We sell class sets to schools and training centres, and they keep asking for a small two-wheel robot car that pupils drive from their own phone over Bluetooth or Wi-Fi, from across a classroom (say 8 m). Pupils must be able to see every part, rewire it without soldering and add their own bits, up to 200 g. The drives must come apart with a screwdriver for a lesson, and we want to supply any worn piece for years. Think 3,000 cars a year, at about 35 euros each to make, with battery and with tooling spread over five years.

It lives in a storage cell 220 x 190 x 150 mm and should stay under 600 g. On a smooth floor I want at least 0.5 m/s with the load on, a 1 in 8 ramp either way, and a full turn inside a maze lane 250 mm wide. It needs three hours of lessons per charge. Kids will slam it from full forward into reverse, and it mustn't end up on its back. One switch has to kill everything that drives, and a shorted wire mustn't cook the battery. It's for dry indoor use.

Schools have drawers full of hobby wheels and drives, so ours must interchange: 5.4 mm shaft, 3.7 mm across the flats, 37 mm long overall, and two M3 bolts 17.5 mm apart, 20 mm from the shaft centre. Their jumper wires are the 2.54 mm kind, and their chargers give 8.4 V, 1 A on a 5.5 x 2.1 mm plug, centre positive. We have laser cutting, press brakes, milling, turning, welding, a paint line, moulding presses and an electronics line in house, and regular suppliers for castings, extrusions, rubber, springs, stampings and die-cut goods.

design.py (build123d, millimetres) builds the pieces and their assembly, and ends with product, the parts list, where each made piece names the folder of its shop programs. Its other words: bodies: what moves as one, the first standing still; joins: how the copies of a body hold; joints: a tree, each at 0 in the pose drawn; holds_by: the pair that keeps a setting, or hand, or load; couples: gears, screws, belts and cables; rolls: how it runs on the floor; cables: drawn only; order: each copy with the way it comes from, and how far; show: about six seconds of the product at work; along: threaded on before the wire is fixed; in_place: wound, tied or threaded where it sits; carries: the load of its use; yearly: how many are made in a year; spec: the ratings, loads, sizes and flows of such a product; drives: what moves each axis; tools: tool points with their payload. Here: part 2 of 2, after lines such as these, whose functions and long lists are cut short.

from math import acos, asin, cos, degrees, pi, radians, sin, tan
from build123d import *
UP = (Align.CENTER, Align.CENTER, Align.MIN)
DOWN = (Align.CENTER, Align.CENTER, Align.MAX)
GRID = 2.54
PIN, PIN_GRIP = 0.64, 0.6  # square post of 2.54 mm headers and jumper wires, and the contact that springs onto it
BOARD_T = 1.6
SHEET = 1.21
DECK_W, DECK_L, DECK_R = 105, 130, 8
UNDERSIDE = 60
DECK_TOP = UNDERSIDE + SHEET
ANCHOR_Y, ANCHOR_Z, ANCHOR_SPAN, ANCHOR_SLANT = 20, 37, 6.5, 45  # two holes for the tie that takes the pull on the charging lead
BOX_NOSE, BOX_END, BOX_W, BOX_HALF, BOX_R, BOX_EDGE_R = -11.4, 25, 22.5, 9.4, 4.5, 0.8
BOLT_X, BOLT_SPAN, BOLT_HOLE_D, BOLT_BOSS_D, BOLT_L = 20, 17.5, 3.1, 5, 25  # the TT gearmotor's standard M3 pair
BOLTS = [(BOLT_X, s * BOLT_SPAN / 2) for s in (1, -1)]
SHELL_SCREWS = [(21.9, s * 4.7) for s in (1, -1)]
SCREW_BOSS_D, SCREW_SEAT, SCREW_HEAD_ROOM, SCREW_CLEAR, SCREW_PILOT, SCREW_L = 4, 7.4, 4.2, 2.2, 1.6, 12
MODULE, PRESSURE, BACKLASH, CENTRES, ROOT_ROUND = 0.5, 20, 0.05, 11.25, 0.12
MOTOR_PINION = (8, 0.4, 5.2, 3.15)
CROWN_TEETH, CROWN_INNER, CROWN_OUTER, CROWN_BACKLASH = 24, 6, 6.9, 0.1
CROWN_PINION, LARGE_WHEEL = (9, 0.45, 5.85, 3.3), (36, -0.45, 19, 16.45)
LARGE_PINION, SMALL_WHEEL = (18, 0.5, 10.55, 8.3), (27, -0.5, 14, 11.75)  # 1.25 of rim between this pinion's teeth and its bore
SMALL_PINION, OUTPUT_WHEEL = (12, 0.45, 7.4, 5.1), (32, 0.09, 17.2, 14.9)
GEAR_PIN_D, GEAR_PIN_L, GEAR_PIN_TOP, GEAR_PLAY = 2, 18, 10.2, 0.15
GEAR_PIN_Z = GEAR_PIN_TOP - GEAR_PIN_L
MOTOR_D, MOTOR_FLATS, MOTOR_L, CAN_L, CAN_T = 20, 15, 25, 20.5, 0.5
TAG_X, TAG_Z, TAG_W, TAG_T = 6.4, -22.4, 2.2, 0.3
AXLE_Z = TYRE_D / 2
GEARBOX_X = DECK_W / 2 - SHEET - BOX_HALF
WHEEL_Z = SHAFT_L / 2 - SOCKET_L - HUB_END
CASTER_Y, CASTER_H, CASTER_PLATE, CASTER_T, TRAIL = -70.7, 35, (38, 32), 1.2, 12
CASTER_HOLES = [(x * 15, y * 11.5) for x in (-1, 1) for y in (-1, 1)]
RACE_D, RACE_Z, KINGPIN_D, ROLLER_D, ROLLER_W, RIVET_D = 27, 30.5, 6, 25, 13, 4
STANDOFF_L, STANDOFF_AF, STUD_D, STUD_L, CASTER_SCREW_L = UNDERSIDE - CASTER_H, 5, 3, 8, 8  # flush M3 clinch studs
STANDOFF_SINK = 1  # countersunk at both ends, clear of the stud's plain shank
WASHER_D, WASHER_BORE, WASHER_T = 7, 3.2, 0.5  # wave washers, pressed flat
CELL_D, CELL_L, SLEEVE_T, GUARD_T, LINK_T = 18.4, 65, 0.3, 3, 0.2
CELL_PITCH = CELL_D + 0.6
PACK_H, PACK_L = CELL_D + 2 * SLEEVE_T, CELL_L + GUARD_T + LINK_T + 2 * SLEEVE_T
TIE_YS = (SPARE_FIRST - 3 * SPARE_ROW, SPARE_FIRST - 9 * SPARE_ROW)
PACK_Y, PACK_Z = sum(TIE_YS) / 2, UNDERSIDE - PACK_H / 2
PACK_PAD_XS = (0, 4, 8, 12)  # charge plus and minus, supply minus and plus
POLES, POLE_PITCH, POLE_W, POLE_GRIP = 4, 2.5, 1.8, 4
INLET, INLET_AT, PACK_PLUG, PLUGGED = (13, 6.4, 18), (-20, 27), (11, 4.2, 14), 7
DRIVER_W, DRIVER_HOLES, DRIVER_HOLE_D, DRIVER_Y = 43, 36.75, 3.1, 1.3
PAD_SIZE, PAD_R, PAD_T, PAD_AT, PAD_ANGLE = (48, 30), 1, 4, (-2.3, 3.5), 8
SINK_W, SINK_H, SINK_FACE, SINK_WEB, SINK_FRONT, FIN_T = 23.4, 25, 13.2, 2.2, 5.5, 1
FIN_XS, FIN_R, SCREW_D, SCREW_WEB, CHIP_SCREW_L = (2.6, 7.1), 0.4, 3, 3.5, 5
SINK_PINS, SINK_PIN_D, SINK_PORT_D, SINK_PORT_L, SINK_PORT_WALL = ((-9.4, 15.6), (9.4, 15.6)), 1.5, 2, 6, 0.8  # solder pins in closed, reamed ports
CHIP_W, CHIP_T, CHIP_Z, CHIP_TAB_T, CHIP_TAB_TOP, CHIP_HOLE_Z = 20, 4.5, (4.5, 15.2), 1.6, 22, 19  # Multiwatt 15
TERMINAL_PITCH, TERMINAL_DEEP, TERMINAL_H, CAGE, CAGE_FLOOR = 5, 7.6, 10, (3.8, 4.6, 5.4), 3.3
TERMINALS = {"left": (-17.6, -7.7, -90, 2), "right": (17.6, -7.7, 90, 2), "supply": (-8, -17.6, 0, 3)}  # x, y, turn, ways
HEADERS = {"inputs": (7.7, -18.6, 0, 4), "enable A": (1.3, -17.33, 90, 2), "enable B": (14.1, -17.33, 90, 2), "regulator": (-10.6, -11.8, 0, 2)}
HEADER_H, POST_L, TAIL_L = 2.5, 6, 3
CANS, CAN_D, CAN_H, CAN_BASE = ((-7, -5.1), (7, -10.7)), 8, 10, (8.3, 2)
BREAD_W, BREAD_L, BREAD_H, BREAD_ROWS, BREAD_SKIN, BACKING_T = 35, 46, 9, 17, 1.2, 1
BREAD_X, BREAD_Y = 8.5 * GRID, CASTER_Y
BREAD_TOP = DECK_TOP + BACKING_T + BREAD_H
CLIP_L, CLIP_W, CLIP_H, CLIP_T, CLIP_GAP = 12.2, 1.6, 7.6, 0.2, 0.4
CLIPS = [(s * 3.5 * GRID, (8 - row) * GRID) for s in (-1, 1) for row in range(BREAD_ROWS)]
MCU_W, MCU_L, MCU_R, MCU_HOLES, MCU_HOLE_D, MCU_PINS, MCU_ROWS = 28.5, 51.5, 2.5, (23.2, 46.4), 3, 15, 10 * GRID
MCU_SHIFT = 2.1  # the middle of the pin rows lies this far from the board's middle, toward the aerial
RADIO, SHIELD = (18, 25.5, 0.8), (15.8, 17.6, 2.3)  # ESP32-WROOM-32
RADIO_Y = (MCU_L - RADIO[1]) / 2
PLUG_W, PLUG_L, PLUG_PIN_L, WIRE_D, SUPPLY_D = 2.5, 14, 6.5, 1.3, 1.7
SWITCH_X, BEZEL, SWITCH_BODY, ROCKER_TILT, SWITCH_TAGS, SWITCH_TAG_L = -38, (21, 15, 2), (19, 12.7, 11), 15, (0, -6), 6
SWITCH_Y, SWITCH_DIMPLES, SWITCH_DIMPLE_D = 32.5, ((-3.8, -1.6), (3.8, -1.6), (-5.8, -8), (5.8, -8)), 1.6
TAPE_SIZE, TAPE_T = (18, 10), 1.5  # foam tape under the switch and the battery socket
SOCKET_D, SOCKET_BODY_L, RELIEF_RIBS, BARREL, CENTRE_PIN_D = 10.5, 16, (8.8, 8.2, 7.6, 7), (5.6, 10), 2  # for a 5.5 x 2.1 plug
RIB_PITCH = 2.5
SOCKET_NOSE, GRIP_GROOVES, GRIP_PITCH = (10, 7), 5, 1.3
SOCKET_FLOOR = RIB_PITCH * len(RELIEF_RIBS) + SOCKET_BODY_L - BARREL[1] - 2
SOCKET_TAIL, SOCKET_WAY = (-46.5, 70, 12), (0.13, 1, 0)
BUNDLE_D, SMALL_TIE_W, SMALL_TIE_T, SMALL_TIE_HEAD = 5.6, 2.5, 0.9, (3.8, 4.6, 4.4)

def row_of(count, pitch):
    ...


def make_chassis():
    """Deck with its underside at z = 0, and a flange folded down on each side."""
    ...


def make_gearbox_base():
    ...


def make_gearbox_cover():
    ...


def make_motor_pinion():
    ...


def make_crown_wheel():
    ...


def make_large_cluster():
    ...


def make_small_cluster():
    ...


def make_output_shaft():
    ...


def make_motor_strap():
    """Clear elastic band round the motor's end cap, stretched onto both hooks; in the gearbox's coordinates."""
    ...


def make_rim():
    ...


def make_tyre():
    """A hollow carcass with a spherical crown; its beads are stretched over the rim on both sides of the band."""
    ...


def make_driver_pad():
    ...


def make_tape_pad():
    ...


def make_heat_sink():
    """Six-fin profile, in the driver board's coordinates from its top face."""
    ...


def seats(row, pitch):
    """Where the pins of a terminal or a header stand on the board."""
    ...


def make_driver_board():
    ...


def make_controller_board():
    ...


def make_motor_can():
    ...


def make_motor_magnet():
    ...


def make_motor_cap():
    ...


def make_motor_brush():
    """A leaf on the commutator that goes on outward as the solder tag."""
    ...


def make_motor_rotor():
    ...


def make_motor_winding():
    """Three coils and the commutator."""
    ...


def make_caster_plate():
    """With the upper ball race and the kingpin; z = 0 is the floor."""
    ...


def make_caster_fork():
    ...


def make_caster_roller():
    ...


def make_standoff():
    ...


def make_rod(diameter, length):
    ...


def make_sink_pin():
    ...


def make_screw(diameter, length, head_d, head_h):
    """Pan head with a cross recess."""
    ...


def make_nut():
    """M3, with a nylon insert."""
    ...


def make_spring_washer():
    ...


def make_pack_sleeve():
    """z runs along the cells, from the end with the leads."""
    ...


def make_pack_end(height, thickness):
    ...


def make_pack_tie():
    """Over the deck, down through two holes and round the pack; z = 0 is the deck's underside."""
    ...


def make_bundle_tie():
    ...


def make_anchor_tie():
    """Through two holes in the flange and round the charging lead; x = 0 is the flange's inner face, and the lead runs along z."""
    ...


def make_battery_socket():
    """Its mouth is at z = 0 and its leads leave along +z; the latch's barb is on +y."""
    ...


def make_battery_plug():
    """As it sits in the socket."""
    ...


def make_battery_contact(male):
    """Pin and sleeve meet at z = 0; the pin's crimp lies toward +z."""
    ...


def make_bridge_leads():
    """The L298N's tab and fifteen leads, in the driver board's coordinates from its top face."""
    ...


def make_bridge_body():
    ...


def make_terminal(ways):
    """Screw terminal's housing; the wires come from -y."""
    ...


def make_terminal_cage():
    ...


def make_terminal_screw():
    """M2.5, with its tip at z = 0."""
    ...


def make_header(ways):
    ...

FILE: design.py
def make_header_pin():
    with BuildPart() as pin:
        with Locations((0, 0, -TAIL_L)):
            Box(PIN, PIN, TAIL_L + HEADER_H + POST_L, align=UP)
    return pin.part


def make_shunt():
    with BuildPart() as shunt:
        Box(2 * GRID - 0.1, PLUG_W, POST_L, align=UP)
        with Locations((0, 0, POST_L)):
            Box(3.8, 1.3, 1.6, mode=Mode.SUBTRACT)
        with GridLocations(GRID, 1, 2, 1):
            Box(PIN_GRIP, PIN_GRIP, POST_L, align=UP, mode=Mode.SUBTRACT)
    return shunt.part


def make_capacitor_can():
    with BuildPart() as can:
        with Locations((0, 0, CAN_BASE[1])):
            Cylinder(CAN_D / 2, CAN_H - CAN_BASE[1], align=UP)
        fillet(can.edges().group_by(Axis.Z)[-1], 0.5)
    return can.part


def make_capacitor_base():
    with BuildPart() as base:
        Box(CAN_BASE[0], CAN_BASE[0], CAN_BASE[1], align=UP)
        chamfer(base.edges().filter_by(Axis.Z).group_by(Axis.X)[0], 1.6)
    return base.part


def make_radio_module():
    with BuildPart() as module:
        Box(*RADIO, align=UP)
        with Locations((0, -3.1)), GridLocations(RADIO[0], GRID / 2, 2, 14):
            Cylinder(0.3, RADIO[2], align=UP, mode=Mode.SUBTRACT)
        with Locations((0, -RADIO[1] / 2)), GridLocations(GRID / 2, 1, 10, 1):
            Cylinder(0.3, RADIO[2], align=UP, mode=Mode.SUBTRACT)
    return module.part


def make_radio_shield():
    with BuildPart() as shield:
        Box(*SHIELD, align=UP)
        fillet(shield.edges().filter_by(Axis.Z) + shield.edges().group_by(Axis.Z)[-1], 0.4)
        Box(SHIELD[0] - 0.6, SHIELD[1] - 0.6, SHIELD[2] - 0.3, align=UP, mode=Mode.SUBTRACT)
        with Locations((2 - SHIELD[0] / 2, 2 - SHIELD[1] / 2)):
            Hole(0.5)
    return shield.part


def make_breadboard():
    with BuildPart() as board:
        Box(BREAD_W, BREAD_L, BREAD_H, align=UP)
        with BuildSketch():
            for turn, edge in ((0, BREAD_L / 2), (90, BREAD_W / 2)):
                with Locations(Location((0, 0, 0), turn)):
                    with Locations((0, edge + 0.6)):
                        Trapezoid(4.4, 1.2, 70, rotation=180)  # dovetails to the next board
        extrude(amount=BREAD_H - 2)
        with BuildSketch():
            for turn, edge in ((0, BREAD_L / 2), (90, BREAD_W / 2)):
                with Locations(Location((0, 0, 0), turn)):
                    with Locations((0, 0.6 - edge)):
                        Trapezoid(4.5, 1.2, 70, rotation=180)
        extrude(amount=BREAD_H - 2, mode=Mode.SUBTRACT)
        with Locations((0, 0, BREAD_H)):
            Box(3.2, 31, 3, align=DOWN, mode=Mode.SUBTRACT)
            with GridLocations(1, 36.6, 1, 2):
                CounterBoreHole(1, 1.8, 2)
        with BuildPart(mode=Mode.PRIVATE) as pocket:
            Box(CLIP_L + 0.1, CLIP_W, BREAD_H - BREAD_SKIN, align=UP)
            with GridLocations(GRID, 1, 5, 1):
                Box(1.1, 1.1, BREAD_H, align=UP)
        with Locations(*CLIPS):
            add(pocket.part, mode=Mode.SUBTRACT)
    return board.part


def make_breadboard_clip():
    """Five pairs of spring fingers on one spine."""
    wide, jaw = CLIP_W / 2, CLIP_GAP / 2 + CLIP_T
    outside = [(wide, 0), (wide, 3), (jaw, 5.8), (jaw, 6.6), (wide - 0.05, CLIP_H)]
    leg = outside + [(y - CLIP_T, max(z, CLIP_T)) for y, z in outside[::-1]]
    with BuildPart() as clip:
        with BuildSketch(Plane.YZ):
            Polygon(*leg, *[(-y, z) for y, z in leg[::-1]], align=None)
        extrude(amount=CLIP_L / 2, both=True)
        with Locations((0, 0, 3)), GridLocations(GRID, 1, 4, 1):
            Box(0.5, 2 * CLIP_W, CLIP_H, align=UP, mode=Mode.SUBTRACT)
    return clip.part


def make_breadboard_backing():
    with BuildPart() as backing:
        Box(BREAD_W - 1, BREAD_L - 1, BACKING_T, align=UP)
    return backing.part


def make_plug_housing():
    """Its mouth is at z = 0, and the wire leaves along +z."""
    with BuildPart() as housing:
        Box(PLUG_W, PLUG_W, PLUG_L, align=UP)
        Box(0.9, 0.9, PLUG_L, align=UP, mode=Mode.SUBTRACT)
        with Locations((0, 0, 1)):
            Box(1.6, 1.6, PLUG_L, align=UP, mode=Mode.SUBTRACT)
        with Locations((0, PLUG_W / 2, 5.5)):
            Box(1.3, 1.2, 2, mode=Mode.SUBTRACT)
    return housing.part


def make_plug_contact(male):
    with BuildPart() as contact:
        with Locations((0, 0, 1)):
            Box(1.6, 1.6, PLUG_L - 2, align=UP)
            if male:
                Box(PIN, PIN, PLUG_PIN_L + 1, align=DOWN)
            else:
                Box(PIN_GRIP, PIN_GRIP, POST_L, align=UP, mode=Mode.SUBTRACT)
    return contact.part


def make_switch_body():
    """The panel face is z = 0, and the rocker turns about y."""
    length, width, depth = SWITCH_BODY
    with BuildPart() as body:
        Box(*BEZEL, align=UP)
        chamfer(body.edges().group_by(Axis.Z)[-1], 0.8)
        Box(length - 1, width, depth, align=DOWN)
        with BuildSketch(Plane.XZ):
            Polygon((length / 2 - 0.6, -8), (length / 2 + 0.5, -2), (length / 2 + 0.5, -1), (length / 2 - 0.6, -1), align=None)  # panel catches
            mirror(about=Plane.YZ)
        extrude(amount=2.5, both=True)
        with Locations((0, 0, BEZEL[2])):
            Box(15, 10.2, depth, align=DOWN, mode=Mode.SUBTRACT)
        with Locations((0, 0, -1.4)):
            Cylinder(1, width, rotation=(90, 0, 0), mode=Mode.SUBTRACT)
        with Locations(*[(x, side * width / 2, z) for x, z in SWITCH_DIMPLES for side in (-1, 1)]):
            Cylinder(SWITCH_DIMPLE_D / 2, 0.8, rotation=(90, 0, 0), mode=Mode.SUBTRACT)
        with Locations(*[(x, 0, -depth) for x in SWITCH_TAGS]):
            Box(0.8, 4.8, 4, mode=Mode.SUBTRACT)
    return body.part


def make_switch_rocker():
    with BuildPart() as rocker:
        with BuildSketch(Plane.XZ):
            Polygon((-6, 4.9), (-6.8, 1.4), (-3, -3.5), (3, -3.5), (6.8, 1.4), (6, 4.9), (0, 4), align=None)
        extrude(amount=4.9, both=True)
        Cylinder(0.9, SWITCH_BODY[1] - 0.2, rotation=(90, 0, 0))
    return rocker.part


def make_switch_tag():
    with BuildPart() as tag:
        with Locations((0, 0, 2)):
            Box(0.8, 4.8, SWITCH_TAG_L + 2, align=DOWN)
        chamfer(tag.edges().group_by(Axis.Z)[0].filter_by(Axis.X), 1)
    return tag.part


def make_socket_body():
    """In-line barrel socket: its lead enters at z = 0, through the ribbed strain relief."""
    with BuildPart() as body:
        with Locations((0, 0, RIB_PITCH * len(RELIEF_RIBS))):
            Cylinder(SOCKET_D / 2, SOCKET_BODY_L - SOCKET_NOSE[1], align=UP)
            Cylinder(SOCKET_NOSE[0] / 2, SOCKET_BODY_L, align=UP)
        rims = body.edges().filter_by(GeomType.CIRCLE).group_by(Axis.Z)
        fillet(rims[0] + rims[-1], 1.2)
        with BuildSketch(Plane.XZ):
            with Locations((SOCKET_D / 2, RIB_PITCH * len(RELIEF_RIBS) + (SOCKET_BODY_L - SOCKET_NOSE[1] + 1) / 2)), GridLocations(1, GRIP_PITCH, 1, GRIP_GROOVES):
                Rectangle(0.5, 0.5)
        revolve(axis=Axis.Z, mode=Mode.SUBTRACT)
        Cylinder(2.9, RIB_PITCH * len(RELIEF_RIBS), align=UP)
        for k, diameter in enumerate(RELIEF_RIBS[::-1]):
            with Locations((0, 0, RIB_PITCH * k)):
                Cylinder(diameter / 2, 1.7, align=UP)
        with Locations((0, 0, SOCKET_FLOOR)):
            Cylinder(BARREL[0] / 2 + 0.6, SOCKET_BODY_L, align=UP, mode=Mode.SUBTRACT)
        Hole(SUPPLY_D + 0.1)
    return body.part


def make_socket_contact():
    with BuildPart() as contact:
        Cylinder(BARREL[0] / 2 + 0.6, BARREL[1] + 2, align=UP)
        with Locations((0, 0, 2)):
            Cylinder(BARREL[0] / 2, BARREL[1], align=UP, mode=Mode.SUBTRACT)
            Cylinder(CENTRE_PIN_D / 2, BARREL[1] - 1.5, align=UP)
    return contact.part


def make_splice_sleeve():
    with BuildPart() as sleeve:
        Cylinder(1.6, 15)
        Hole(SUPPLY_D / 2 + 0.05)
    return sleeve.part


# Places.


def facing(origin, way, across=None):
    """A place whose z points this way."""
    return Location(Plane(origin, x_dir=across or Vector(way).cross(Vector(0, 0, 1)), z_dir=way))


def spot(place, x=0, y=0, z=0):
    return tuple(round(v, 2) for v in (place * Pos(x, y, z)).position)


def way_of(place, x=0, y=0, z=1):
    return [round(v, 3) for v in (place * Pos(x, y, z)).position - place.position]


OVER = Rot(180, 0, 0)
SIDES = ("left", "right")
GEARBOXES = [facing((side * GEARBOX_X, 0, AXLE_Z), (side, 0, 0), (0, -1, 0)) for side in (-1, 1)]
MOTORS = [at * facing((BOX_END, 0, 0), (-1, 0, 0), (0, -1, 0)) for at in GEARBOXES]
CASTER = Pos(0, CASTER_Y, 0)
PACK = facing((0, PACK_Y + PACK_L / 2, PACK_Z), (0, -1, 0), (1, 0, 0))
DRIVER = Pos(0, DRIVER_Y, DECK_TOP + PAD_T + BOARD_T)
CAGES = [DRIVER * at for row in TERMINALS.values() for at in seats(row, TERMINAL_PITCH)]  # left 2, right 2, then plus, ground, 5 V
DRIVER_PINS = [DRIVER * at for row in HEADERS.values() for at in seats(row, GRID)]
JUMPERED = [DRIVER * Location((x, y, 0), turn) for x, y, turn, ways in HEADERS.values() if ways == 2]
BREADBOARDS = [Location((side * BREAD_X, BREAD_Y, DECK_TOP + BACKING_T), 90 + 90 * side) for side in (-1, 1)]
MCU = Pos(0, BREAD_Y - MCU_SHIFT, BREAD_TOP + HEADER_H)
MCU_HEADERS = [MCU * Location((side * MCU_ROWS / 2, MCU_SHIFT, 0), -90) * OVER for side in (-1, 1)]
SWITCH = facing((SWITCH_X, SWITCH_Y, DECK_TOP + TAPE_T + SWITCH_BODY[1] / 2), (0, 1, 0), (1, 0, 0))
ROCKER = SWITCH * Pos(0, 0, -1.4) * Rot(0, -ROCKER_TILT, 0)
SOCKET = facing(SOCKET_TAIL, SOCKET_WAY)
BATTERY_INLET = facing((*INLET_AT, UNDERSIDE - TAPE_T - INLET[1] / 2), (-1, 0, 0), (0, 1, 0))
BATTERY_POLES = [BATTERY_INLET * Pos(x, 0, PLUGGED) for x in row_of(POLES, POLE_PITCH)]
TAPES = [Pos(SWITCH_X, SWITCH_Y - SWITCH_BODY[2] / 2, DECK_TOP), Pos(INLET_AT[0] - INLET[2] / 2, INLET_AT[1], UNDERSIDE - TAPE_T)]
ANCHOR = Pos(SHEET - DECK_W / 2, ANCHOR_Y, ANCHOR_Z) * Rot(ANCHOR_SLANT, 0, 0)
TIE_LEFT, TIE_RIGHT = facing((-62.5, -36, 100), (-0.6, -0.8, 0.3), (0, 0.3, 0.8)), facing((41, -19.5, 103), (0.9, -0.3, 0.3), (0, 1, 1))

TERMINAL_PLUGS = {0: -8, 1: -12, 2: 0, 3: -7, 5: -20, 6: -5}  # cage: how far the plug is swung
BREAD_PLUGS = [(-7, 14), (-7, 15), (7, 6), (7, 5), (7, 2), (7, 1)]  # column, row: GND, VIN, GPIO 19, 21, 22, 23
MALE_PLUGS = [
    *[at * Pos(side * TAG_X, MOTOR_FLATS / 2 + TAG_T + PIN / 2, TAG_Z + TAG_W / 2 - PLUG_PIN_L) * OVER for at in MOTORS for side in (-1, 1)],
    *[CAGES[k] * Location((0, 0, CAGE_FLOOR + PIN / 2), swing) * Rot(90, 0, 0) * Pos(0, 0, PLUG_PIN_L - 1.2) for k, swing in TERMINAL_PLUGS.items()],
    *[Pos(column * GRID, BREAD_Y + (8 - row) * GRID, BREAD_TOP) for column, row in BREAD_PLUGS],
]
FEMALE_PLUGS = [at * Pos(0, 0, HEADER_H) for at in DRIVER_PINS[:4]]
PLUGS = MALE_PLUGS + FEMALE_PLUGS


def beside(path, by):
    """The same way, shifted sideways in plan: the next wire of a ribbon."""
    ahead = [Vector(path[min(k + 1, len(path) - 1)]) - Vector(path[max(k - 1, 0)]) for k in range(len(path))]
    return [tuple(Vector(p) + Vector(-a.Y, a.X, 0).normalized() * by) for p, a in zip(path, ahead)]


def lead(colour, start, path, end, d=WIRE_D):
    """A wire that leaves one place along its z, follows the path and enters another against its z."""
    points = [start.position, *map(Vector, path), end.position]
    ways = [((b - a).normalized() + (c - b).normalized()).normalized() for a, b, c in zip(points, points[1:], points[2:])]
    ways = [Vector(way_of(start)), *ways, -Vector(way_of(end))]
    return {"d": d, "finish": f"{colour} plastic", "through": [["frame", [round(v, 2) for v in p], [round(v, 3) for v in w]] for p, w in zip(points, ways)]}


CRIMPS = [at * Pos(0, 0, PLUG_L - 1) for at in PLUGS]
PACK_PADS = [PACK * Pos(x, 0, SLEEVE_T) * OVER for x in PACK_PAD_XS]
PACK_CRIMPS = [at * OVER * Pos(0, 0, PACK_PLUG[2] - 1) for at in BATTERY_POLES]
INLET_CRIMPS = [at * Pos(0, 0, INLET[2] - PLUGGED - 1) for at in BATTERY_POLES]
POLE_COLOURS = ("#d8382c", "black", "black", "#d8382c")
# The charging lead's middle line, each point with the way from its red wire to its black one.
CHARGE_LEAD = [
    ((-44, 23.6, 54.4), (-0.3, 1.2, 0)), ((-48.6, 19.6, 50), (-0.6, 0.8, -0.2)), ((-50, 17.2, 44), (-0.3, 1, 0.1)),
    *[(spot(ANCHOR, SUPPLY_D / 2, 0, z), way_of(ANCHOR, 0, 1, 0)) for z in (SMALL_TIE_W, -SMALL_TIE_W)],
    ((-50.2, 28, 30.5), (0, 0.6, 0.8)), ((-49.8, 36, 25), (-0.3, 0.5, 0.8)), ((-49, 46, 18.5), (-0.6, 0.4, 0.7)), ((-48.1, 57, 13.5), (-0.9, 0.1, 0.4)),
    (spot(SOCKET, z=-1), way_of(SOCKET, -1, 0, 0)),
]
LEFT_LOOP = [(-47, -4, 73.5), (-56, -7, 81), (-60, -14, 89), (-61, -26, 96), (-62.5, -36, 99), (-64, -48, 100), (-64, -61, 98), (-64, -74, 88), (-65, -82, 68)]
RIGHT_LOOP = [(41.5, -8, 73), (43, -10, 80), (39.5, -13, 89), (37.5, -17, 97), (41, -20, 101.7), (47, -26, 104), (55, -36, 105), (66, -46, 100), (76, -57, 88), (81, -64, 76), (82, -70, 60), (75, -76, 46), (64, -80, 37)]
RIBBON = [(14, -17, 95), (23, -17, 100), (33, -18, 102), (41, -19.5, 103.6), (51, -22.5, 108), (59, -29, 115), (64.5, -40, 122), (66, -53, 126), (65, -65, 126), (61, -75, 123), (54, -80, 118), (46, -79, 113)]
GREEN_LOOP = [(-8, -40, 72), (-18, -42, 74.5), (-30, -40, 79), (-41, -36, 86), (-50, -33.5, 92.5), (-57, -33, 97), (-62.5, -36.7, 100.6), (-69, -43, 103), (-74, -51, 104), (-77, -61, 104), (-77, -71, 102), (-74, -80, 100), (-66, -88, 98), (-56, -92, 96), (-45, -91, 96), (-33, -89.5, 96), (-23, -88.5, 94)]
BLUE_LOOP = [(-19, -39, 72), (-27, -40, 76), (-35, -37, 82), (-43, -33.5, 88), (-51, -32, 94), (-58, -32, 98), (-63.3, -35.6, 100.8), (-70, -41, 104), (-77, -50, 107), (-80, -61, 108), (-79, -71, 105), (-76, -79, 99), (-68, -83, 93), (-57, -81, 91), (-45, -79, 93), (-33, -81.5, 95), (-23, -84.5, 93.5)]

if __name__ == "__main__":
    base, cover, strap, pinion = make_gearbox_base(), make_gearbox_cover(), make_motor_strap(), make_motor_pinion()
    crown, large, small, shaft = make_crown_wheel(), make_large_cluster(), make_small_cluster(), make_output_shaft()
    can, magnet, cap, brush, rotor, winding = make_motor_can(), make_motor_magnet(), make_motor_cap(), make_motor_brush(), make_motor_rotor(), make_motor_winding()
    rim, tyre, nut, standoff, pack_tie, bundle_tie = make_rim(), make_tyre(), make_nut(), make_standoff(), make_pack_tie(), make_bundle_tie()
    gear_pin, stud, cell, sink_pin = make_rod(GEAR_PIN_D, GEAR_PIN_L), make_rod(STUD_D, STUD_L), make_rod(CELL_D, CELL_L), make_sink_pin()
    shell_screw, bolt, screw = make_screw(2, SCREW_L, 3.8, 1.6), make_screw(3, BOLT_L, 5.6, 2.4), make_screw(3, CASTER_SCREW_L, 5.6, 2.4)
    motor_terminal, cage, terminal_screw = make_terminal(2), make_terminal_cage(), make_terminal_screw()
    jumper_header, long_header, header_pin, shunt = make_header(2), make_header(MCU_PINS), make_header_pin(), make_shunt()
    capacitor_can, capacitor_base, switch_tag = make_capacitor_can(), make_capacitor_base(), make_switch_tag()
    washer, tape_pad, battery_pin, battery_contact = make_spring_washer(), make_tape_pad(), make_battery_contact(True), make_battery_contact(False)
    breadboard, clip, backing = make_breadboard(), make_breadboard_clip(), make_breadboard_backing()
    housing, plug_pin, plug_socket = make_plug_housing(), make_plug_contact(True), make_plug_contact(False)
    on_driver = lambda row: DRIVER * Location((row[0], row[1], 0), row[2])
    assembly = Compound(children=[
        Pos(0, 0, UNDERSIDE) * make_chassis(),  # Chassis-1
        *[at * OVER * base for at in GEARBOXES],  # Gearbox base
        *[at * cover for at in GEARBOXES],  # Gearbox cover
        *[at * Pos(CENTRES, 0, GEAR_PIN_Z) * gear_pin for at in GEARBOXES],  # Gear pin
        *[at * Pos(CENTRES, 0, 0) * crown for at in GEARBOXES],  # Crown wheel
        *[at * large for at in GEARBOXES],  # Large cluster gear
        *[at * Pos(CENTRES, 0, 0) * small for at in GEARBOXES],  # Small cluster gear
        *[at * shaft for at in GEARBOXES],  # Output shaft
        *[at * Pos(x, y, SCREW_SEAT) * shell_screw for at in GEARBOXES for x, y in SHELL_SCREWS],  # Shell screw
        *[at * strap for at in GEARBOXES],  # Motor strap
        *[at * pinion for at in MOTORS],  # Motor pinion
        *[at * can for at in MOTORS],  # Motor can
        *[at * Rot(0, 0, turn) * magnet for at in MOTORS for turn in (0, 180)],  # Motor magnet
        *[at * cap for at in MOTORS],  # Motor cap
        *[at * Pos(0, 0, TAG_Z) * Rot(0, turn, 0) * brush for at in MOTORS for turn in (180, 0)],  # Motor brush
        *[at * rotor for at in MOTORS],  # Motor rotor
        *[at * winding for at in MOTORS],  # Motor winding
        *[at * Pos(x, y, BOX_HALF + SHEET) * bolt for at in GEARBOXES for x, y in BOLTS],  # Motor bolt
        *[at * Pos(x, y, -BOX_HALF) * OVER * nut for at in GEARBOXES for x, y in BOLTS],  # Motor nut
        *[at * Pos(0, 0, WHEEL_Z) * rim for at in GEARBOXES],  # Rim
        *[at * Pos(0, 0, WHEEL_Z) * tyre for at in GEARBOXES],  # Tyre
        *[CASTER * Pos(x, y, DECK_TOP) * OVER * stud for x, y in CASTER_HOLES],  # Caster stud
        *[CASTER * Pos(x, y, CASTER_H) * standoff for x, y in CASTER_HOLES],  # Standoff
        *[CASTER * Pos(x, y, CASTER_H - CASTER_T) * OVER * washer for x, y in CASTER_HOLES],  # Caster washer
        *[CASTER * Pos(x, y, CASTER_H - CASTER_T - WASHER_T) * OVER * screw for x, y in CASTER_HOLES],  # Caster screw
        CASTER * make_caster_plate(),  # Caster plate-1
        CASTER * make_caster_fork(),  # Caster fork-1
        CASTER * Pos(0, -TRAIL, ROLLER_D / 2) * Rot(0, 90, 0) * make_caster_roller(),  # Caster roller-1
        PACK * make_pack_sleeve(),  # Battery sleeve-1
        *[PACK * Pos(x, 0, SLEEVE_T + GUARD_T) * cell for x in row_of(2, CELL_PITCH)],  # Battery cell
        PACK * Pos(0, 0, SLEEVE_T) * make_pack_end(16, GUARD_T),  # Battery protection board-1
        PACK * Pos(0, 0, SLEEVE_T + GUARD_T + CELL_L) * make_pack_end(10, LINK_T),  # Battery link-1
        *[Pos(0, y, UNDERSIDE) * pack_tie for y in TIE_YS],  # Battery tie
        BATTERY_INLET * make_battery_plug(),  # Battery plug-1
        *[at * battery_contact for at in BATTERY_POLES],  # Battery plug contact
        BATTERY_INLET * make_battery_socket(),  # Battery socket-1
        *[at * battery_pin for at in BATTERY_POLES],  # Battery socket pin
        *[at * tape_pad for at in TAPES],  # Tape pad
        ANCHOR * make_anchor_tie(),  # Anchor tie-1
        Location((*PAD_AT, DECK_TOP), PAD_ANGLE) * make_driver_pad(),  # Driver pad-1
        DRIVER * Pos(0, 0, -BOARD_T) * make_driver_board(),  # Driver board-1
        DRIVER * make_heat_sink(),  # Heat sink-1
        *[DRIVER * Pos(*at) * sink_pin for at in SINK_PINS],  # Heat sink pin
        DRIVER * make_bridge_body(),  # Bridge chip body-1
        DRIVER * make_bridge_leads(),  # Bridge chip-1
        DRIVER * Pos(0, SINK_FACE - CHIP_TAB_T, CHIP_HOLE_Z) * Rot(90, 0, 0) * make_screw(SCREW_D, CHIP_SCREW_L, 5.6, 2.4),  # Chip screw-1
        *[on_driver(TERMINALS[side]) * motor_terminal for side in SIDES],  # Motor terminal
        on_driver(TERMINALS["supply"]) * make_terminal(3),  # Supply terminal-1
        *[at * cage for at in CAGES],  # Terminal cage
        *[at * Pos(0, 0, CAGE_FLOOR + PIN) * terminal_screw for at in CAGES],  # Terminal screw
        on_driver(HEADERS["inputs"]) * make_header(4),  # Input header-1
        *[at * jumper_header for at in JUMPERED],  # Jumper header
        *[at * header_pin for at in DRIVER_PINS],  # Driver pin
        *[at * Pos(0, 0, HEADER_H) * shunt for at in JUMPERED],  # Jumper
        *[DRIVER * Pos(*at) * capacitor_base for at in CANS],  # Capacitor base
        *[DRIVER * Pos(*at) * capacitor_can for at in CANS],  # Capacitor
        *[at * breadboard for at in BREADBOARDS],  # Breadboard
        *[at * Pos(0, 0, -BACKING_T) * backing for at in BREADBOARDS],  # Breadboard backing
        *[Pos(side * BREAD_X + x, BREAD_Y + y, DECK_TOP + BACKING_T) * clip for side in (-1, 1) for x, y in CLIPS],  # Breadboard clip
        MCU * make_controller_board(),  # Controller board-1
        MCU * Pos(0, RADIO_Y, BOARD_T) * make_radio_module(),  # Radio module-1
        MCU * Pos(0, RADIO_Y - 2.9, BOARD_T + RADIO[2]) * make_radio_shield(),  # Radio shield-1
        *[at * long_header for at in MCU_HEADERS],  # Controller header
        *[at * Pos(x, 0, 0) * header_pin for at in MCU_HEADERS for x in row_of(MCU_PINS, GRID)],  # Controller pin
        *[at * housing for at in PLUGS],  # Plug housing
        *[at * plug_pin for at in MALE_PLUGS],  # Plug pin
        *[at * plug_socket for at in FEMALE_PLUGS],  # Plug socket
        SWITCH * make_switch_body(),  # Switch-1
        ROCKER * make_switch_rocker(),  # Switch rocker-1
        *[SWITCH * Pos(x, 0, -SWITCH_BODY[2]) * switch_tag for x in SWITCH_TAGS],  # Switch tag
        SOCKET * make_socket_body(),  # Charging socket-1
        SOCKET * Pos(0, 0, SOCKET_FLOOR) * make_socket_contact(),  # Charging socket contact-1
        facing((-24.5, 17.5, 68.5), (0, 1, -0.2)) * make_splice_sleeve(),  # Splice sleeve-1
        *[at * bundle_tie for at in (TIE_LEFT, TIE_RIGHT)],  # Wire tie
    ])


def copies(name, count, first=1):
    return [f"{name}-{k}" for k in range(first, first + count)]


def pair(name, side):
    return copies(name, 2, 2 * side - 1)


def made(folder, material, finish, **more):
    return {"folder": folder, "material": material, "finish": finish, **more}


def bought(name, material, finish, grams, **more):
    return {"bought": name, "material": material, "finish": finish, "grams": grams, **more}


def put(names, way, travel):
    return {"put": [names] if isinstance(names, str) else names, "from": list(way), "travel": travel}


def clip_at(column, row):
    """The breadboard clip under a hole; columns count from the centre line."""
    return f"Breadboard clip-{(1 if column < 0 else 2) * BREAD_ROWS + row + 1}"


def plug(k):
    return [f"Plug housing-{k}", f"Plug pin-{k}" if k <= len(MALE_PLUGS) else f"Plug socket-{k - len(MALE_PLUGS)}"]


def gearmotor_steps(n):
    """Built in the cover, which holds both axles, so that each gear is dropped onto its own."""
    at = GEARBOXES[n - 1]
    out, inside, back = way_of(at), way_of(at, z=-1), way_of(at, 1, 0, 0)
    motor = [f"Motor can-{n}", f"Motor cap-{n}", f"Motor rotor-{n}", f"Motor winding-{n}", *pair("Motor magnet", n), *pair("Motor brush", n)]
    return [
        {"group": f"motor {n}", "steps": [{"put": motor}, put(f"Motor pinion-{n}", way_of(at, -1, 0, 0), 12)]},
        {"group": f"gearmotor {n}", "steps": [
            {"put": [f"Gearbox cover-{n}"]},
            put(f"Gear pin-{n}", inside, 20),
            put(f"Output shaft-{n}", inside, 35),
            put(f"Small cluster gear-{n}", inside, 20),
            put(f"Large cluster gear-{n}", inside, 30),
            put(f"@motor {n}", inside, 25),
            put(f"Crown wheel-{n}", inside, 20),
            put(f"Gearbox base-{n}", inside, 25),
            put(pair("Shell screw", n), out, 20),
            put(f"Motor strap-{n}", back, 30),
            *[put(plug(k), out, 10) for k in (2 * n - 1, 2 * n)],
        ]},
    ]


def drive_joints(n):
    side, at = SIDES[n - 1], GEARBOXES[n - 1]
    axles = (("wheel", 0), ("small cluster", CENTRES), ("large cluster", 0), ("crown wheel", CENTRES))
    return [
        *[{"name": f"{side} {name}", "type": "hinge", "on": "frame", "moves": f"{side} {name}", "at": spot(at, x), "axis": [1, 0, 0]} for name, x in axles],
        {"name": f"{side} rotor", "type": "hinge", "on": "frame", "moves": f"{side} rotor", "at": spot(at, BOX_END), "axis": [0, 1, 0]},
    ]


def drive_couples(n):
    side = SIDES[n - 1]
    stages = (
        ("small cluster", "wheel", -OUTPUT_WHEEL[0] / SMALL_PINION[0], "Small cluster gear", "Output shaft"),
        ("large cluster", "small cluster", -SMALL_WHEEL[0] / LARGE_PINION[0], "Large cluster gear", "Small cluster gear"),
        ("crown wheel", "large cluster", -LARGE_WHEEL[0] / CROWN_PINION[0], "Crown wheel", "Large cluster gear"),
        ("rotor", "crown wheel", (1 if side == "left" else -1) * CROWN_TEETH / MOTOR_PINION[0], "Motor pinion", "Crown wheel"),
    )
    return [{"follows": f"{side} {a}", "drive": f"{side} {b}", "ratio": ratio, "between": [f"{p}-{n}", f"{q}-{n}"]} for a, b, ratio, p, q in stages]


MOTOR = "130-size brushed DC motor 6 V 1.2 W, 3 to 12 V, with a knurled 2 mm shaft"
SWIVEL = "25 mm swivel plate castor"
BATTERY = "2S 18650 lithium-ion battery pack 7.4 V 2200 mAh with protection board, 3 A resettable fuse and thermistor"
PACK_CONNECTOR = "JST SM four-way latching plug 2.5 mm 3 A"
PACK_INLET = "JST SM four-way socket 2.5 mm 3 A"
BRIDGE = "L298N dual bridge chip, Multiwatt 15, 2 A"
TERMINAL = "KF301 screw terminal 5.0 mm 10 A"
HEADER = "breakaway pin header 2.54 mm 3 A"
CAPACITOR = "electrolytic capacitor 220 uF 35 V, 8 x 10"
BREADBOARD = "170-point solderless breadboard with adhesive backing"
WROOM = "ESP32-WROOM-32 radio module 3.3 V"
JUMPER_PLUG = "jumper wire plug 2.54 mm 3 A"
ROCKER_SWITCH = "KCD1 rocker switch 21 x 15, 6 A"
BARREL_SOCKET = "in-line barrel socket 5.5 x 2.1 on a lead, 12 V 2 A"
ACETAL, YELLOW, CREAM = "acetal (POM)", "#f2d10a plastic", "#dcdcc0 paint"
BOTH, TOP, BELOW = (1, 2), (0, 0, 1), (0, 0, -1)

product = {
    "name": "Two-wheel phone-controlled robot car",
    "yearly": 3000,
    "pieces": {
        "Chassis": made("chassis", "steel DC01", CREAM),
        "Gearbox base": made("gearbox_base", "ABS", YELLOW),
        "Gearbox cover": made("gearbox_cover", "ABS", YELLOW),
        "Motor pinion": made("motor_pinion", "PA6", "white plastic"),
        "Crown wheel": made("crown_wheel", ACETAL, "white plastic"),
        "Large cluster gear": made("large_cluster", ACETAL, "white plastic"),
        "Small cluster gear": made("small_cluster", ACETAL, "white plastic"),
        "Output shaft": made("output_shaft", ACETAL, "white plastic"),
        "Motor strap": made("motor_strap", "TPU", "clear", flexible=True),
        "Rim": made("rim", "ABS", YELLOW),
        "Tyre": made("tyre", "rubber NR", "black rubber"),
        "Driver pad": made("driver_pad", "foam", "white plastic"),
        "Tape pad": made("tape_pad", "foam", "white plastic"),
        "Driver board": made("driver_board", "FR4", "#c8281e plastic"),
        "Heat sink": made("heat_sink", "aluminium 6063-T6", "black anodised"),
        "Controller board": made("controller_board", "FR4", "#202024 plastic"),
        "Gear pin": {"bought": "ISO2338 2x18"},
        "Shell screw": {"bought": "TAPPING 2x12"},
        "Motor bolt": {"bought": "ISO7045 M3x25"},
        "Motor nut": {"bought": "ISO10511 M3"},
        "Caster stud": {"bought": "STUD M3x8"},
        "Caster screw": {"bought": "ISO7045 M3x8"},
        "Caster washer": {"bought": "DIN137 M3"},
        "Chip screw": {"bought": "ISO7045 M3x5"},

        "Standoff": bought("hexagon brass spacer M3 x 25, countersunk", "brass", "brass", 3.1, threads=[{"male": False, "d": 3, "pitch": 0.5, "from": [0, 0, STANDOFF_SINK], "to": [0, 0, STANDOFF_L - STANDOFF_SINK]}]),
        "Motor can": bought(MOTOR, "steel", "zinc steel", 5.6),
        "Motor magnet": bought(MOTOR, "ferrite", "dark grey plastic", 2.1),
        "Motor cap": bought(MOTOR, "PA6", "#d8d4b8 plastic", 1),
        "Motor brush": bought(MOTOR, "phosphor bronze", "copper", 0.1),
        "Motor rotor": bought(MOTOR, "steel", "steel", 4.8),
        "Motor winding": bought(MOTOR, "copper", "copper", 2.2),
        "Caster plate": bought(SWIVEL, "steel", "zinc steel", 14),
        "Caster fork": bought(SWIVEL, "steel", "zinc steel", 12),
        "Caster roller": bought(SWIVEL, "PA6", "white plastic", 6),
        "Battery sleeve": bought(BATTERY, "PVC", "#1e6fe0 plastic", 2.5),
        "Battery cell": bought(BATTERY, "steel", "steel", 44),
        "Battery protection board": bought(BATTERY, "FR4", "green plastic", 2.5),
        "Battery link": bought(BATTERY, "nickel", "nickel", 0.5),
        "Battery tie": bought("nylon cable tie 3.6 x 200", "PA6", "black plastic", 0.8, flexible=True),
        "Battery plug": bought(PACK_CONNECTOR, "PA6", "black plastic", 0.5),
        "Battery plug contact": bought(PACK_CONNECTOR, "phosphor bronze", "tin", 0.1),
        "Battery socket": bought(PACK_INLET, "PA6", "black plastic", 0.9),
        "Battery socket pin": bought(PACK_INLET, "brass", "tin", 0.1),
        "Anchor tie": bought("nylon cable tie 2.5 x 100", "PA6", "white plastic", 0.15, flexible=True),
        "Wire tie": bought("nylon cable tie 2.5 x 100", "PA6", "white plastic", 0.15, flexible=True),
        "Splice sleeve": bought("heat-shrink sleeve 3.2 x 15", "polyolefin", "black plastic", 0.1, flexible=True),
        "Heat sink pin": bought("knurled solder pin 2 mm with a 1.5 mm tail", "brass", "tin", 0.1),
        "Bridge chip": bought(BRIDGE, "copper", "tin", 4.6),
        "Bridge chip body": bought(BRIDGE, "epoxy", "black plastic", 1.2),
        "Motor terminal": bought(TERMINAL, "PA6", "#1c86e8 plastic", 0.5),
        "Supply terminal": bought(TERMINAL, "PA6", "#1c86e8 plastic", 0.7),
        "Terminal cage": bought(TERMINAL, "brass", "nickel", 0.4, threads=[{"male": False, "d": 2.5, "pitch": 0.45, "from": [0, 0, CAGE_FLOOR + 2.6], "to": [0, 0, CAGE[2] + 2]}]),
        "Terminal screw": bought(TERMINAL, "steel", "zinc steel", 0.25, threads=[{"male": True, "d": 2.5, "pitch": 0.45, "from": [0, 0, 0], "to": [0, 0, 4.2]}]),
        "Input header": bought(HEADER, "PBT-GF30", "black plastic", 0.08),
        "Jumper header": bought(HEADER, "PBT-GF30", "black plastic", 0.04),
        "Controller header": bought(HEADER, "PBT-GF30", "black plastic", 0.3),
        "Driver pin": bought(HEADER, "brass", "tin", 0.04),
        "Controller pin": bought(HEADER, "brass", "tin", 0.04),
        "Jumper": bought("jumper shunt 2.54 mm", "PBT-GF30", "black plastic", 0.1),
        "Capacitor": bought(CAPACITOR, "aluminium", "aluminium", 0.7),
        "Capacitor base": bought(CAPACITOR, "PPS", "black plastic", 0.2),
        "Breadboard": bought(BREADBOARD, "ABS", "white plastic", 8),
        "Breadboard backing": bought(BREADBOARD, "foam", "white plastic", 0.3),
        "Breadboard clip": bought(BREADBOARD, "phosphor bronze", "nickel", 0.15, flexible=True),
        "Radio module": bought(WROOM, "FR4", "#26262a plastic", 1.4),
        "Radio shield": bought(WROOM, "nickel silver", "nickel", 0.9),
        "Plug housing": bought(JUMPER_PLUG, "PA6", "black plastic", 0.06),
        "Plug pin": bought(JUMPER_PLUG, "brass", "tin", 0.08),
        "Plug socket": bought(JUMPER_PLUG, "phosphor bronze", "tin", 0.07),
        "Switch": bought(ROCKER_SWITCH, "PA6", "black plastic", 2),
        "Switch rocker": bought(ROCKER_SWITCH, "PA6", "#d8402c plastic", 0.8),
        "Switch tag": bought(ROCKER_SWITCH, "brass", "tin", 0.3),
        "Charging socket": bought(BARREL_SOCKET, "PVC", "black plastic", 1.6),
        "Charging socket contact": bought(BARREL_SOCKET, "brass", "nickel", 1.6),
    },
    "bodies": {
        "frame": ["Chassis-1"],
        **{f"{side} {body}": [f"{name}-{n}" for name in names] for n, side in zip(BOTH, SIDES) for body, names in (
            ("wheel", ("Output shaft", "Rim", "Tyre")),
            ("small cluster", ("Small cluster gear",)),
            ("large cluster", ("Large cluster gear",)),
            ("crown wheel", ("Crown wheel",)),
            ("rotor", ("Motor rotor", "Motor winding", "Motor pinion")),
        )},
        "caster fork": ["Caster fork-1"],
        "caster roller": ["Caster roller-1"],
        "rocker": ["Switch rocker-1"],
    },
    "joins": [
        *[[f"{a}-{n}", f"{b}-{n}", how] for n in BOTH for a, b, how in (
            ("Motor pinion", "Motor rotor", "press"),  # on the shaft's knurl, which is drawn plain
            ("Gear pin", "Gearbox cover", "press"),
            ("Rim", "Output shaft", "press"),  # the flats drive, and the crush ribs hold it on
            ("Tyre", "Rim", "press"),  # stretched on by 3 %
            ("Motor strap", "Gearbox base", "snap"),  # stretched over a hook on each shell
            ("Motor strap", "Gearbox cover", "snap"),
        )],
        *[[name, "Chassis-1", "press"] for name in copies("Caster stud", 4)],  # clinched; their flush heads are not drawn
        *[[tie, other, "tie"] for tie in copies("Battery tie", 2) for other in ("Chassis-1", "Battery sleeve-1")],
        *[["Battery link-1", name, "weld"] for name in copies("Battery cell", 2)],
        ["Driver pad-1", "Chassis-1", "glue"],  # pads and backings are self-adhesive foam
        ["Driver board-1", "Driver pad-1", "glue"],
        *[[name, "Chassis-1", "glue"] for name in copies("Breadboard backing", 2)],
        *[[name, "Heat sink-1", "press"] for name in copies("Heat sink pin", 2)],  # their knurl is drawn plain
        *[[name, "Driver board-1", "solder"] for name in ["Bridge chip-1", *copies("Heat sink pin", 2), *copies("Terminal cage", 7), *copies("Driver pin", 10), *copies("Capacitor base", 2)]],
        *[[name, "Controller board-1", "solder"] for name in ["Radio module-1", *copies("Controller pin", 2 * MCU_PINS)]],
        *[[f"Controller pin-{side * MCU_PINS + k}", clip_at(2 * side - 1, k), "clamp"] for side in (0, 1) for k in range(1, MCU_PINS + 1)],
        *[[f"Jumper-{k // 2 + 1}", f"Driver pin-{k + 5}", "press"] for k in range(6)],  # spring contacts that pull off by hand
        *[[f"Plug pin-{k}", f"Motor brush-{k}", "solder"] for k in range(1, 5)],
        *[[f"Plug pin-{k}", clip_at(*hole), "clamp"] for k, hole in enumerate(BREAD_PLUGS, 11)],
        *[[f"Plug socket-{k}", f"Driver pin-{k}", "press"] for k in range(1, 5)],  # spring contacts that pull off by hand
        *[[pad, other, "glue"] for pad, held in zip(copies("Tape pad", 2), ("Switch-1", "Battery socket-1")) for other in ("Chassis-1", held)],
        ["Battery plug-1", "Battery socket-1", "snap"],
        *[[f"Battery plug contact-{k}", f"Battery socket pin-{k}", "press"] for k in range(1, POLES + 1)],  # spring contacts that pull off by hand
        ["Anchor tie-1", "Chassis-1", "tie"],
    ],
    "joints": [
        *drive_joints(1),
        *drive_joints(2),
        {"name": "caster swivel", "type": "hinge", "on": "frame", "moves": "caster fork", "at": [0, CASTER_Y, RACE_Z], "axis": [0, 0, 1]},
        {"name": "caster roller", "type": "hinge", "on": "caster fork", "moves": "caster roller", "at": [0, CASTER_Y - TRAIL, ROLLER_D / 2], "axis": [1, 0, 0]},
        {"name": "switch", "type": "hinge", "on": "frame", "moves": "rocker", "at": spot(ROCKER), "axis": way_of(SWITCH, 0, 1, 0), "range": [0, 2 * ROCKER_TILT], "holds_by": ["Switch rocker-1", "Switch-1"]},
    ],
    "couples": [*drive_couples(1), *drive_couples(2)],
    # Rated is the lasting torque (0.55 A, at 760 degrees a second), peak the stall (1.2 A); the speed is that without load.
    "drives": [{"joint": f"{side} wheel", "by": [f"Motor can-{n}", f"Motor rotor-{n}"], "rated": 0.04, "peak": 0.11, "speed": 1200, "brake": False} for n, side in zip(BOTH, SIDES)],
    "tools": [{"on": "Chassis-1", "at": [0, -30, DECK_TOP], "payload_kg": 0.2}],
    "rolls": {"along": [0, 1, 0], "wheels": [["left wheel", "Tyre-1"], ["right wheel", "Tyre-2"], ["caster roller", "Caster roller-1"]]},
    # Rails: 7.4 V from the pack (3 A, behind its protection board and fuse) through its plug and the rocker switch to the driver's supply terminal; 2.6 A with both motors stalled.
    #   5 V, 0.5 A from the driver's 78M05, by the green and blue leads to the controller's VIN and GND; 3.3 V, 0.25 A from the controller's AMS1117.
    # Left motor: L298N bridge A (2 A), violet and grey leads. Right motor: bridge B, black and white leads. Each takes 0.2 A running and 1.2 A stalled.
    # Commands: GPIO 19, 21, 22 and 23 to IN1 to IN4 by the white, grey, violet and blue ribbon; both enables are jumpered.
    # Stop: the rocker switch cuts the drives and the controller. The barrel socket charges the pack (8.4 V, 1 A) by the plug's other two poles. There are no brakes, encoders, sensors or fans.
    # The supply leads go on as stripped ends under the terminal screws. The charging socket hangs on its lead, which is tied to the left flange; the wire ties and the sleeve ride on theirs
    "cables": [
        lead("#c9c6c4", CRIMPS[5], [*beside(LEFT_LOOP, WIRE_D / 2), (-62, -83, 52), (-56, -79, 41.5)], CRIMPS[0]),
        lead("#7a4a9c", CRIMPS[4], [*beside(LEFT_LOOP, -WIRE_D / 2), (-64.5, -85, 52), (-60, -83, 35), (-53, -77, 27.5)], CRIMPS[1]),
        lead("black", CRIMPS[7], [*beside(RIGHT_LOOP, WIRE_D / 2), (54, -78, 28.5)], CRIMPS[2]),
        lead("white", CRIMPS[6], [*beside(RIGHT_LOOP, -WIRE_D / 2), (54, -76, 38)], CRIMPS[3]),
        lead("#28b8a0", CRIMPS[9], GREEN_LOOP, CRIMPS[11]),
        lead("#2850d0", CRIMPS[8], BLUE_LOOP, CRIMPS[10]),
        lead("white", CRIMPS[16], [*beside(RIBBON, 1.5 * WIRE_D), (34, -75, 106), (22, -68.5, 97)], CRIMPS[12]),
        lead("#b4b0c4", CRIMPS[17], [*beside(RIBBON, 0.5 * WIRE_D), (34, -73.5, 106), (22, -66, 97)], CRIMPS[13]),
        lead("#5a32a8", CRIMPS[18], [*beside(RIBBON, -0.5 * WIRE_D), (34, -70.5, 106), (22, -60.5, 97)], CRIMPS[14]),
        lead("#2040c0", CRIMPS[19], [*beside(RIBBON, -1.5 * WIRE_D)[1:], (34, -68, 106), (22, -57.5, 97)], CRIMPS[15]),
        lead("#d8382c", CAGES[4] * Pos(0, -CAGE[1] / 2, CAGE_FLOOR + 0.9) * Rot(90, 0, 0), [(-14.5, -25, 70.5), (-18.5, -32.5, 69), (-25, -37.5, 68), (-32, -37.5, 68.5), (-39, -32, 70.5), (-43, -22, 73), (-44, -9, 74), (-42.5, 2, 72.5)],
             SWITCH * Pos(SWITCH_TAGS[0], 0, -SWITCH_BODY[2] - SWITCH_TAG_L) * OVER, SUPPLY_D),
        lead("#d8382c", SWITCH * Pos(SWITCH_TAGS[1] - 0.4, 0, 1.5 - SWITCH_BODY[2] - SWITCH_TAG_L) * Rot(0, -70, 0), [(-51, 21.5, 68.3), (-54, 27.5, 66), (-53.5, 32.5, 61.5), (-50, 33.5, 57), (-44, 31.5, 55.4)], INLET_CRIMPS[3], SUPPLY_D),
        lead("black", CAGES[5] * Pos(0, -CAGE[1] / 2, CAGE_FLOOR + 1.8) * Rot(75, 0, 0), [(-11, -26, 74), (-19, -31, 74.5), (-26, -26, 75), (-28, -14, 76), (-26.5, -3, 73.5), (-24.7, 4, 71.3), (-24.5, 9, 70.2), (-24.5, 17.5, 68.5), (-24.5, 26, 66.8),
                                                                                          (-25.5, 33.5, 64.5), (-28, 38, 59), (-33, 38, 49.5), (-39.5, 34, 42.5), (-46, 30.5, 43.5), (-48, 28.8, 49.5), (-44, 28.3, 54.4)], INLET_CRIMPS[2], SUPPLY_D),
        *[lead(POLE_COLOURS[k], INLET_CRIMPS[k], [Vector(at) + Vector(way) * by for at, way in CHARGE_LEAD], SOCKET * Pos(-by, 0, SOCKET_FLOOR) * OVER, SUPPLY_D) for k, by in enumerate(row_of(2, SUPPLY_D))],
        *[lead(colour, pad, [(pad.position.X - 3, crimp.position.Y - 2, PACK_Z + 2)], crimp, SUPPLY_D) for colour, pad, crimp in zip(POLE_COLOURS, PACK_PADS, PACK_CRIMPS)],
    ],
    "order": [
        *gearmotor_steps(1),
        *gearmotor_steps(2),
        *[{"group": f"wheel {n}", "steps": [{"put": [f"Rim-{n}"]}, put(f"Tyre-{n}", way_of(GEARBOXES[n - 1]), 30)]} for n in BOTH],
        {"group": "cooled chip", "steps": [
            {"put": ["Heat sink-1"]},
            put(copies("Heat sink pin", 2), BELOW, 10),
            put(["Bridge chip-1", "Bridge chip body-1"], (0, -1, 0), 15),
            put("Chip screw-1", (0, -1, 0), 15),
        ]},
        {"group": "driver", "steps": [
            {"put": ["Driver board-1"]},
            *[put([f"Capacitor base-{n}", f"Capacitor-{n}"], TOP, 10) for n in BOTH],
            put(["Input header-1", *copies("Driver pin", 4)], TOP, 15),
            *[put([f"Jumper header-{k}", *copies("Driver pin", 2, 2 * k + 3)], TOP, 15) for k in (1, 2, 3)],
            *[put([f"Motor terminal-{n}", *pair("Terminal cage", n), *pair("Terminal screw", n)], TOP, 15) for n in BOTH],
            put(["Supply terminal-1", *copies("Terminal cage", 3, 5), *copies("Terminal screw", 3, 5)], TOP, 15),
            put("@cooled chip", TOP, 20),
            put(copies("Jumper", 3), TOP, 15),
        ]},
        {"group": "controller", "steps": [
            {"put": ["Controller board-1"]},
            put(["Radio module-1", "Radio shield-1"], TOP, 10),
            *[put([f"Controller header-{n}", *copies("Controller pin", MCU_PINS, (n - 1) * MCU_PINS + 1)], BELOW, 10) for n in BOTH],
        ]},
        {"put": ["Chassis-1"]},
        put(copies("Caster stud", 4), TOP, 15),
        *[step for n, at in zip(BOTH, GEARBOXES) for step in (
            {"put": [f"@gearmotor {n}"], "path": [way_of(at, z=-12), [0, 0, -40]]},
            put(pair("Motor bolt", n), way_of(at), 30),
            put(pair("Motor nut", n), way_of(at, z=-1), 10),
        )],
        put(copies("Standoff", 4), BELOW, 15),
        put(["Caster plate-1", "Caster fork-1", "Caster roller-1"], BELOW, 15),
        put(copies("Caster washer", 4), BELOW, 35),
        put(copies("Caster screw", 4), BELOW, 35),
        put(["Battery sleeve-1", *copies("Battery cell", 2), "Battery protection board-1", "Battery link-1"], BELOW, 45),
        {"put": copies("Battery tie", 2), "in_place": "tied"},
        put("Driver pad-1", TOP, 15),
        put("@driver", TOP, 20),
        *[put([f"Breadboard-{n}", f"Breadboard backing-{n}", *copies("Breadboard clip", len(CLIPS), (n - 1) * len(CLIPS) + 1)], TOP, 20) for n in BOTH],
        put("@controller", TOP, 20),
        *[put(plug(k), way_of(PLUGS[k - 1]), 10) for k in range(5, len(PLUGS) + 1)],  # terminal screws are backed off first, and tightened after
        put("Tape pad-1", TOP, 15),
        put(["Switch-1", "Switch rocker-1", *copies("Switch tag", 2)], TOP, 20),
        put(["Charging socket-1", "Charging socket contact-1"], (0, 1, 0), 20),
        put("Tape pad-2", BELOW, 15),
        put(["Battery socket-1", *copies("Battery socket pin", POLES)], BELOW, 15),
        {"put": ["Splice sleeve-1"], "in_place": "threaded"},
        {"put": [*copies("Wire tie", 2), "Anchor tie-1"], "in_place": "tied"},
        put(["Battery plug-1", *copies("Battery plug contact", POLES)], (1, 0, 0), 10),  # last, so that nothing is wired live
        *[put(f"@wheel {n}", way_of(at), 20) for n, at in zip(BOTH, GEARBOXES)],
    ],
    "show": [
        {"move": {"switch": 2 * ROCKER_TILT}, "seconds": 0.4},
        {"light": True, "seconds": 0.4},
        {"move": {"roll": 300}, "seconds": 2},
        {"move": {"roll": 260, "caster swivel": 180}, "seconds": 0.7},
        {"move": {"roll": -40}, "seconds": 2},
        {"move": {"roll": 0, "caster swivel": 360}, "seconds": 0.7},
    ],
    "carries": [{"on": ["Chassis-1"], "newtons": 2}],
    "spec": {"grams": 470, "volts": 7.4, "watts": 4, "run_hours": 3},
}
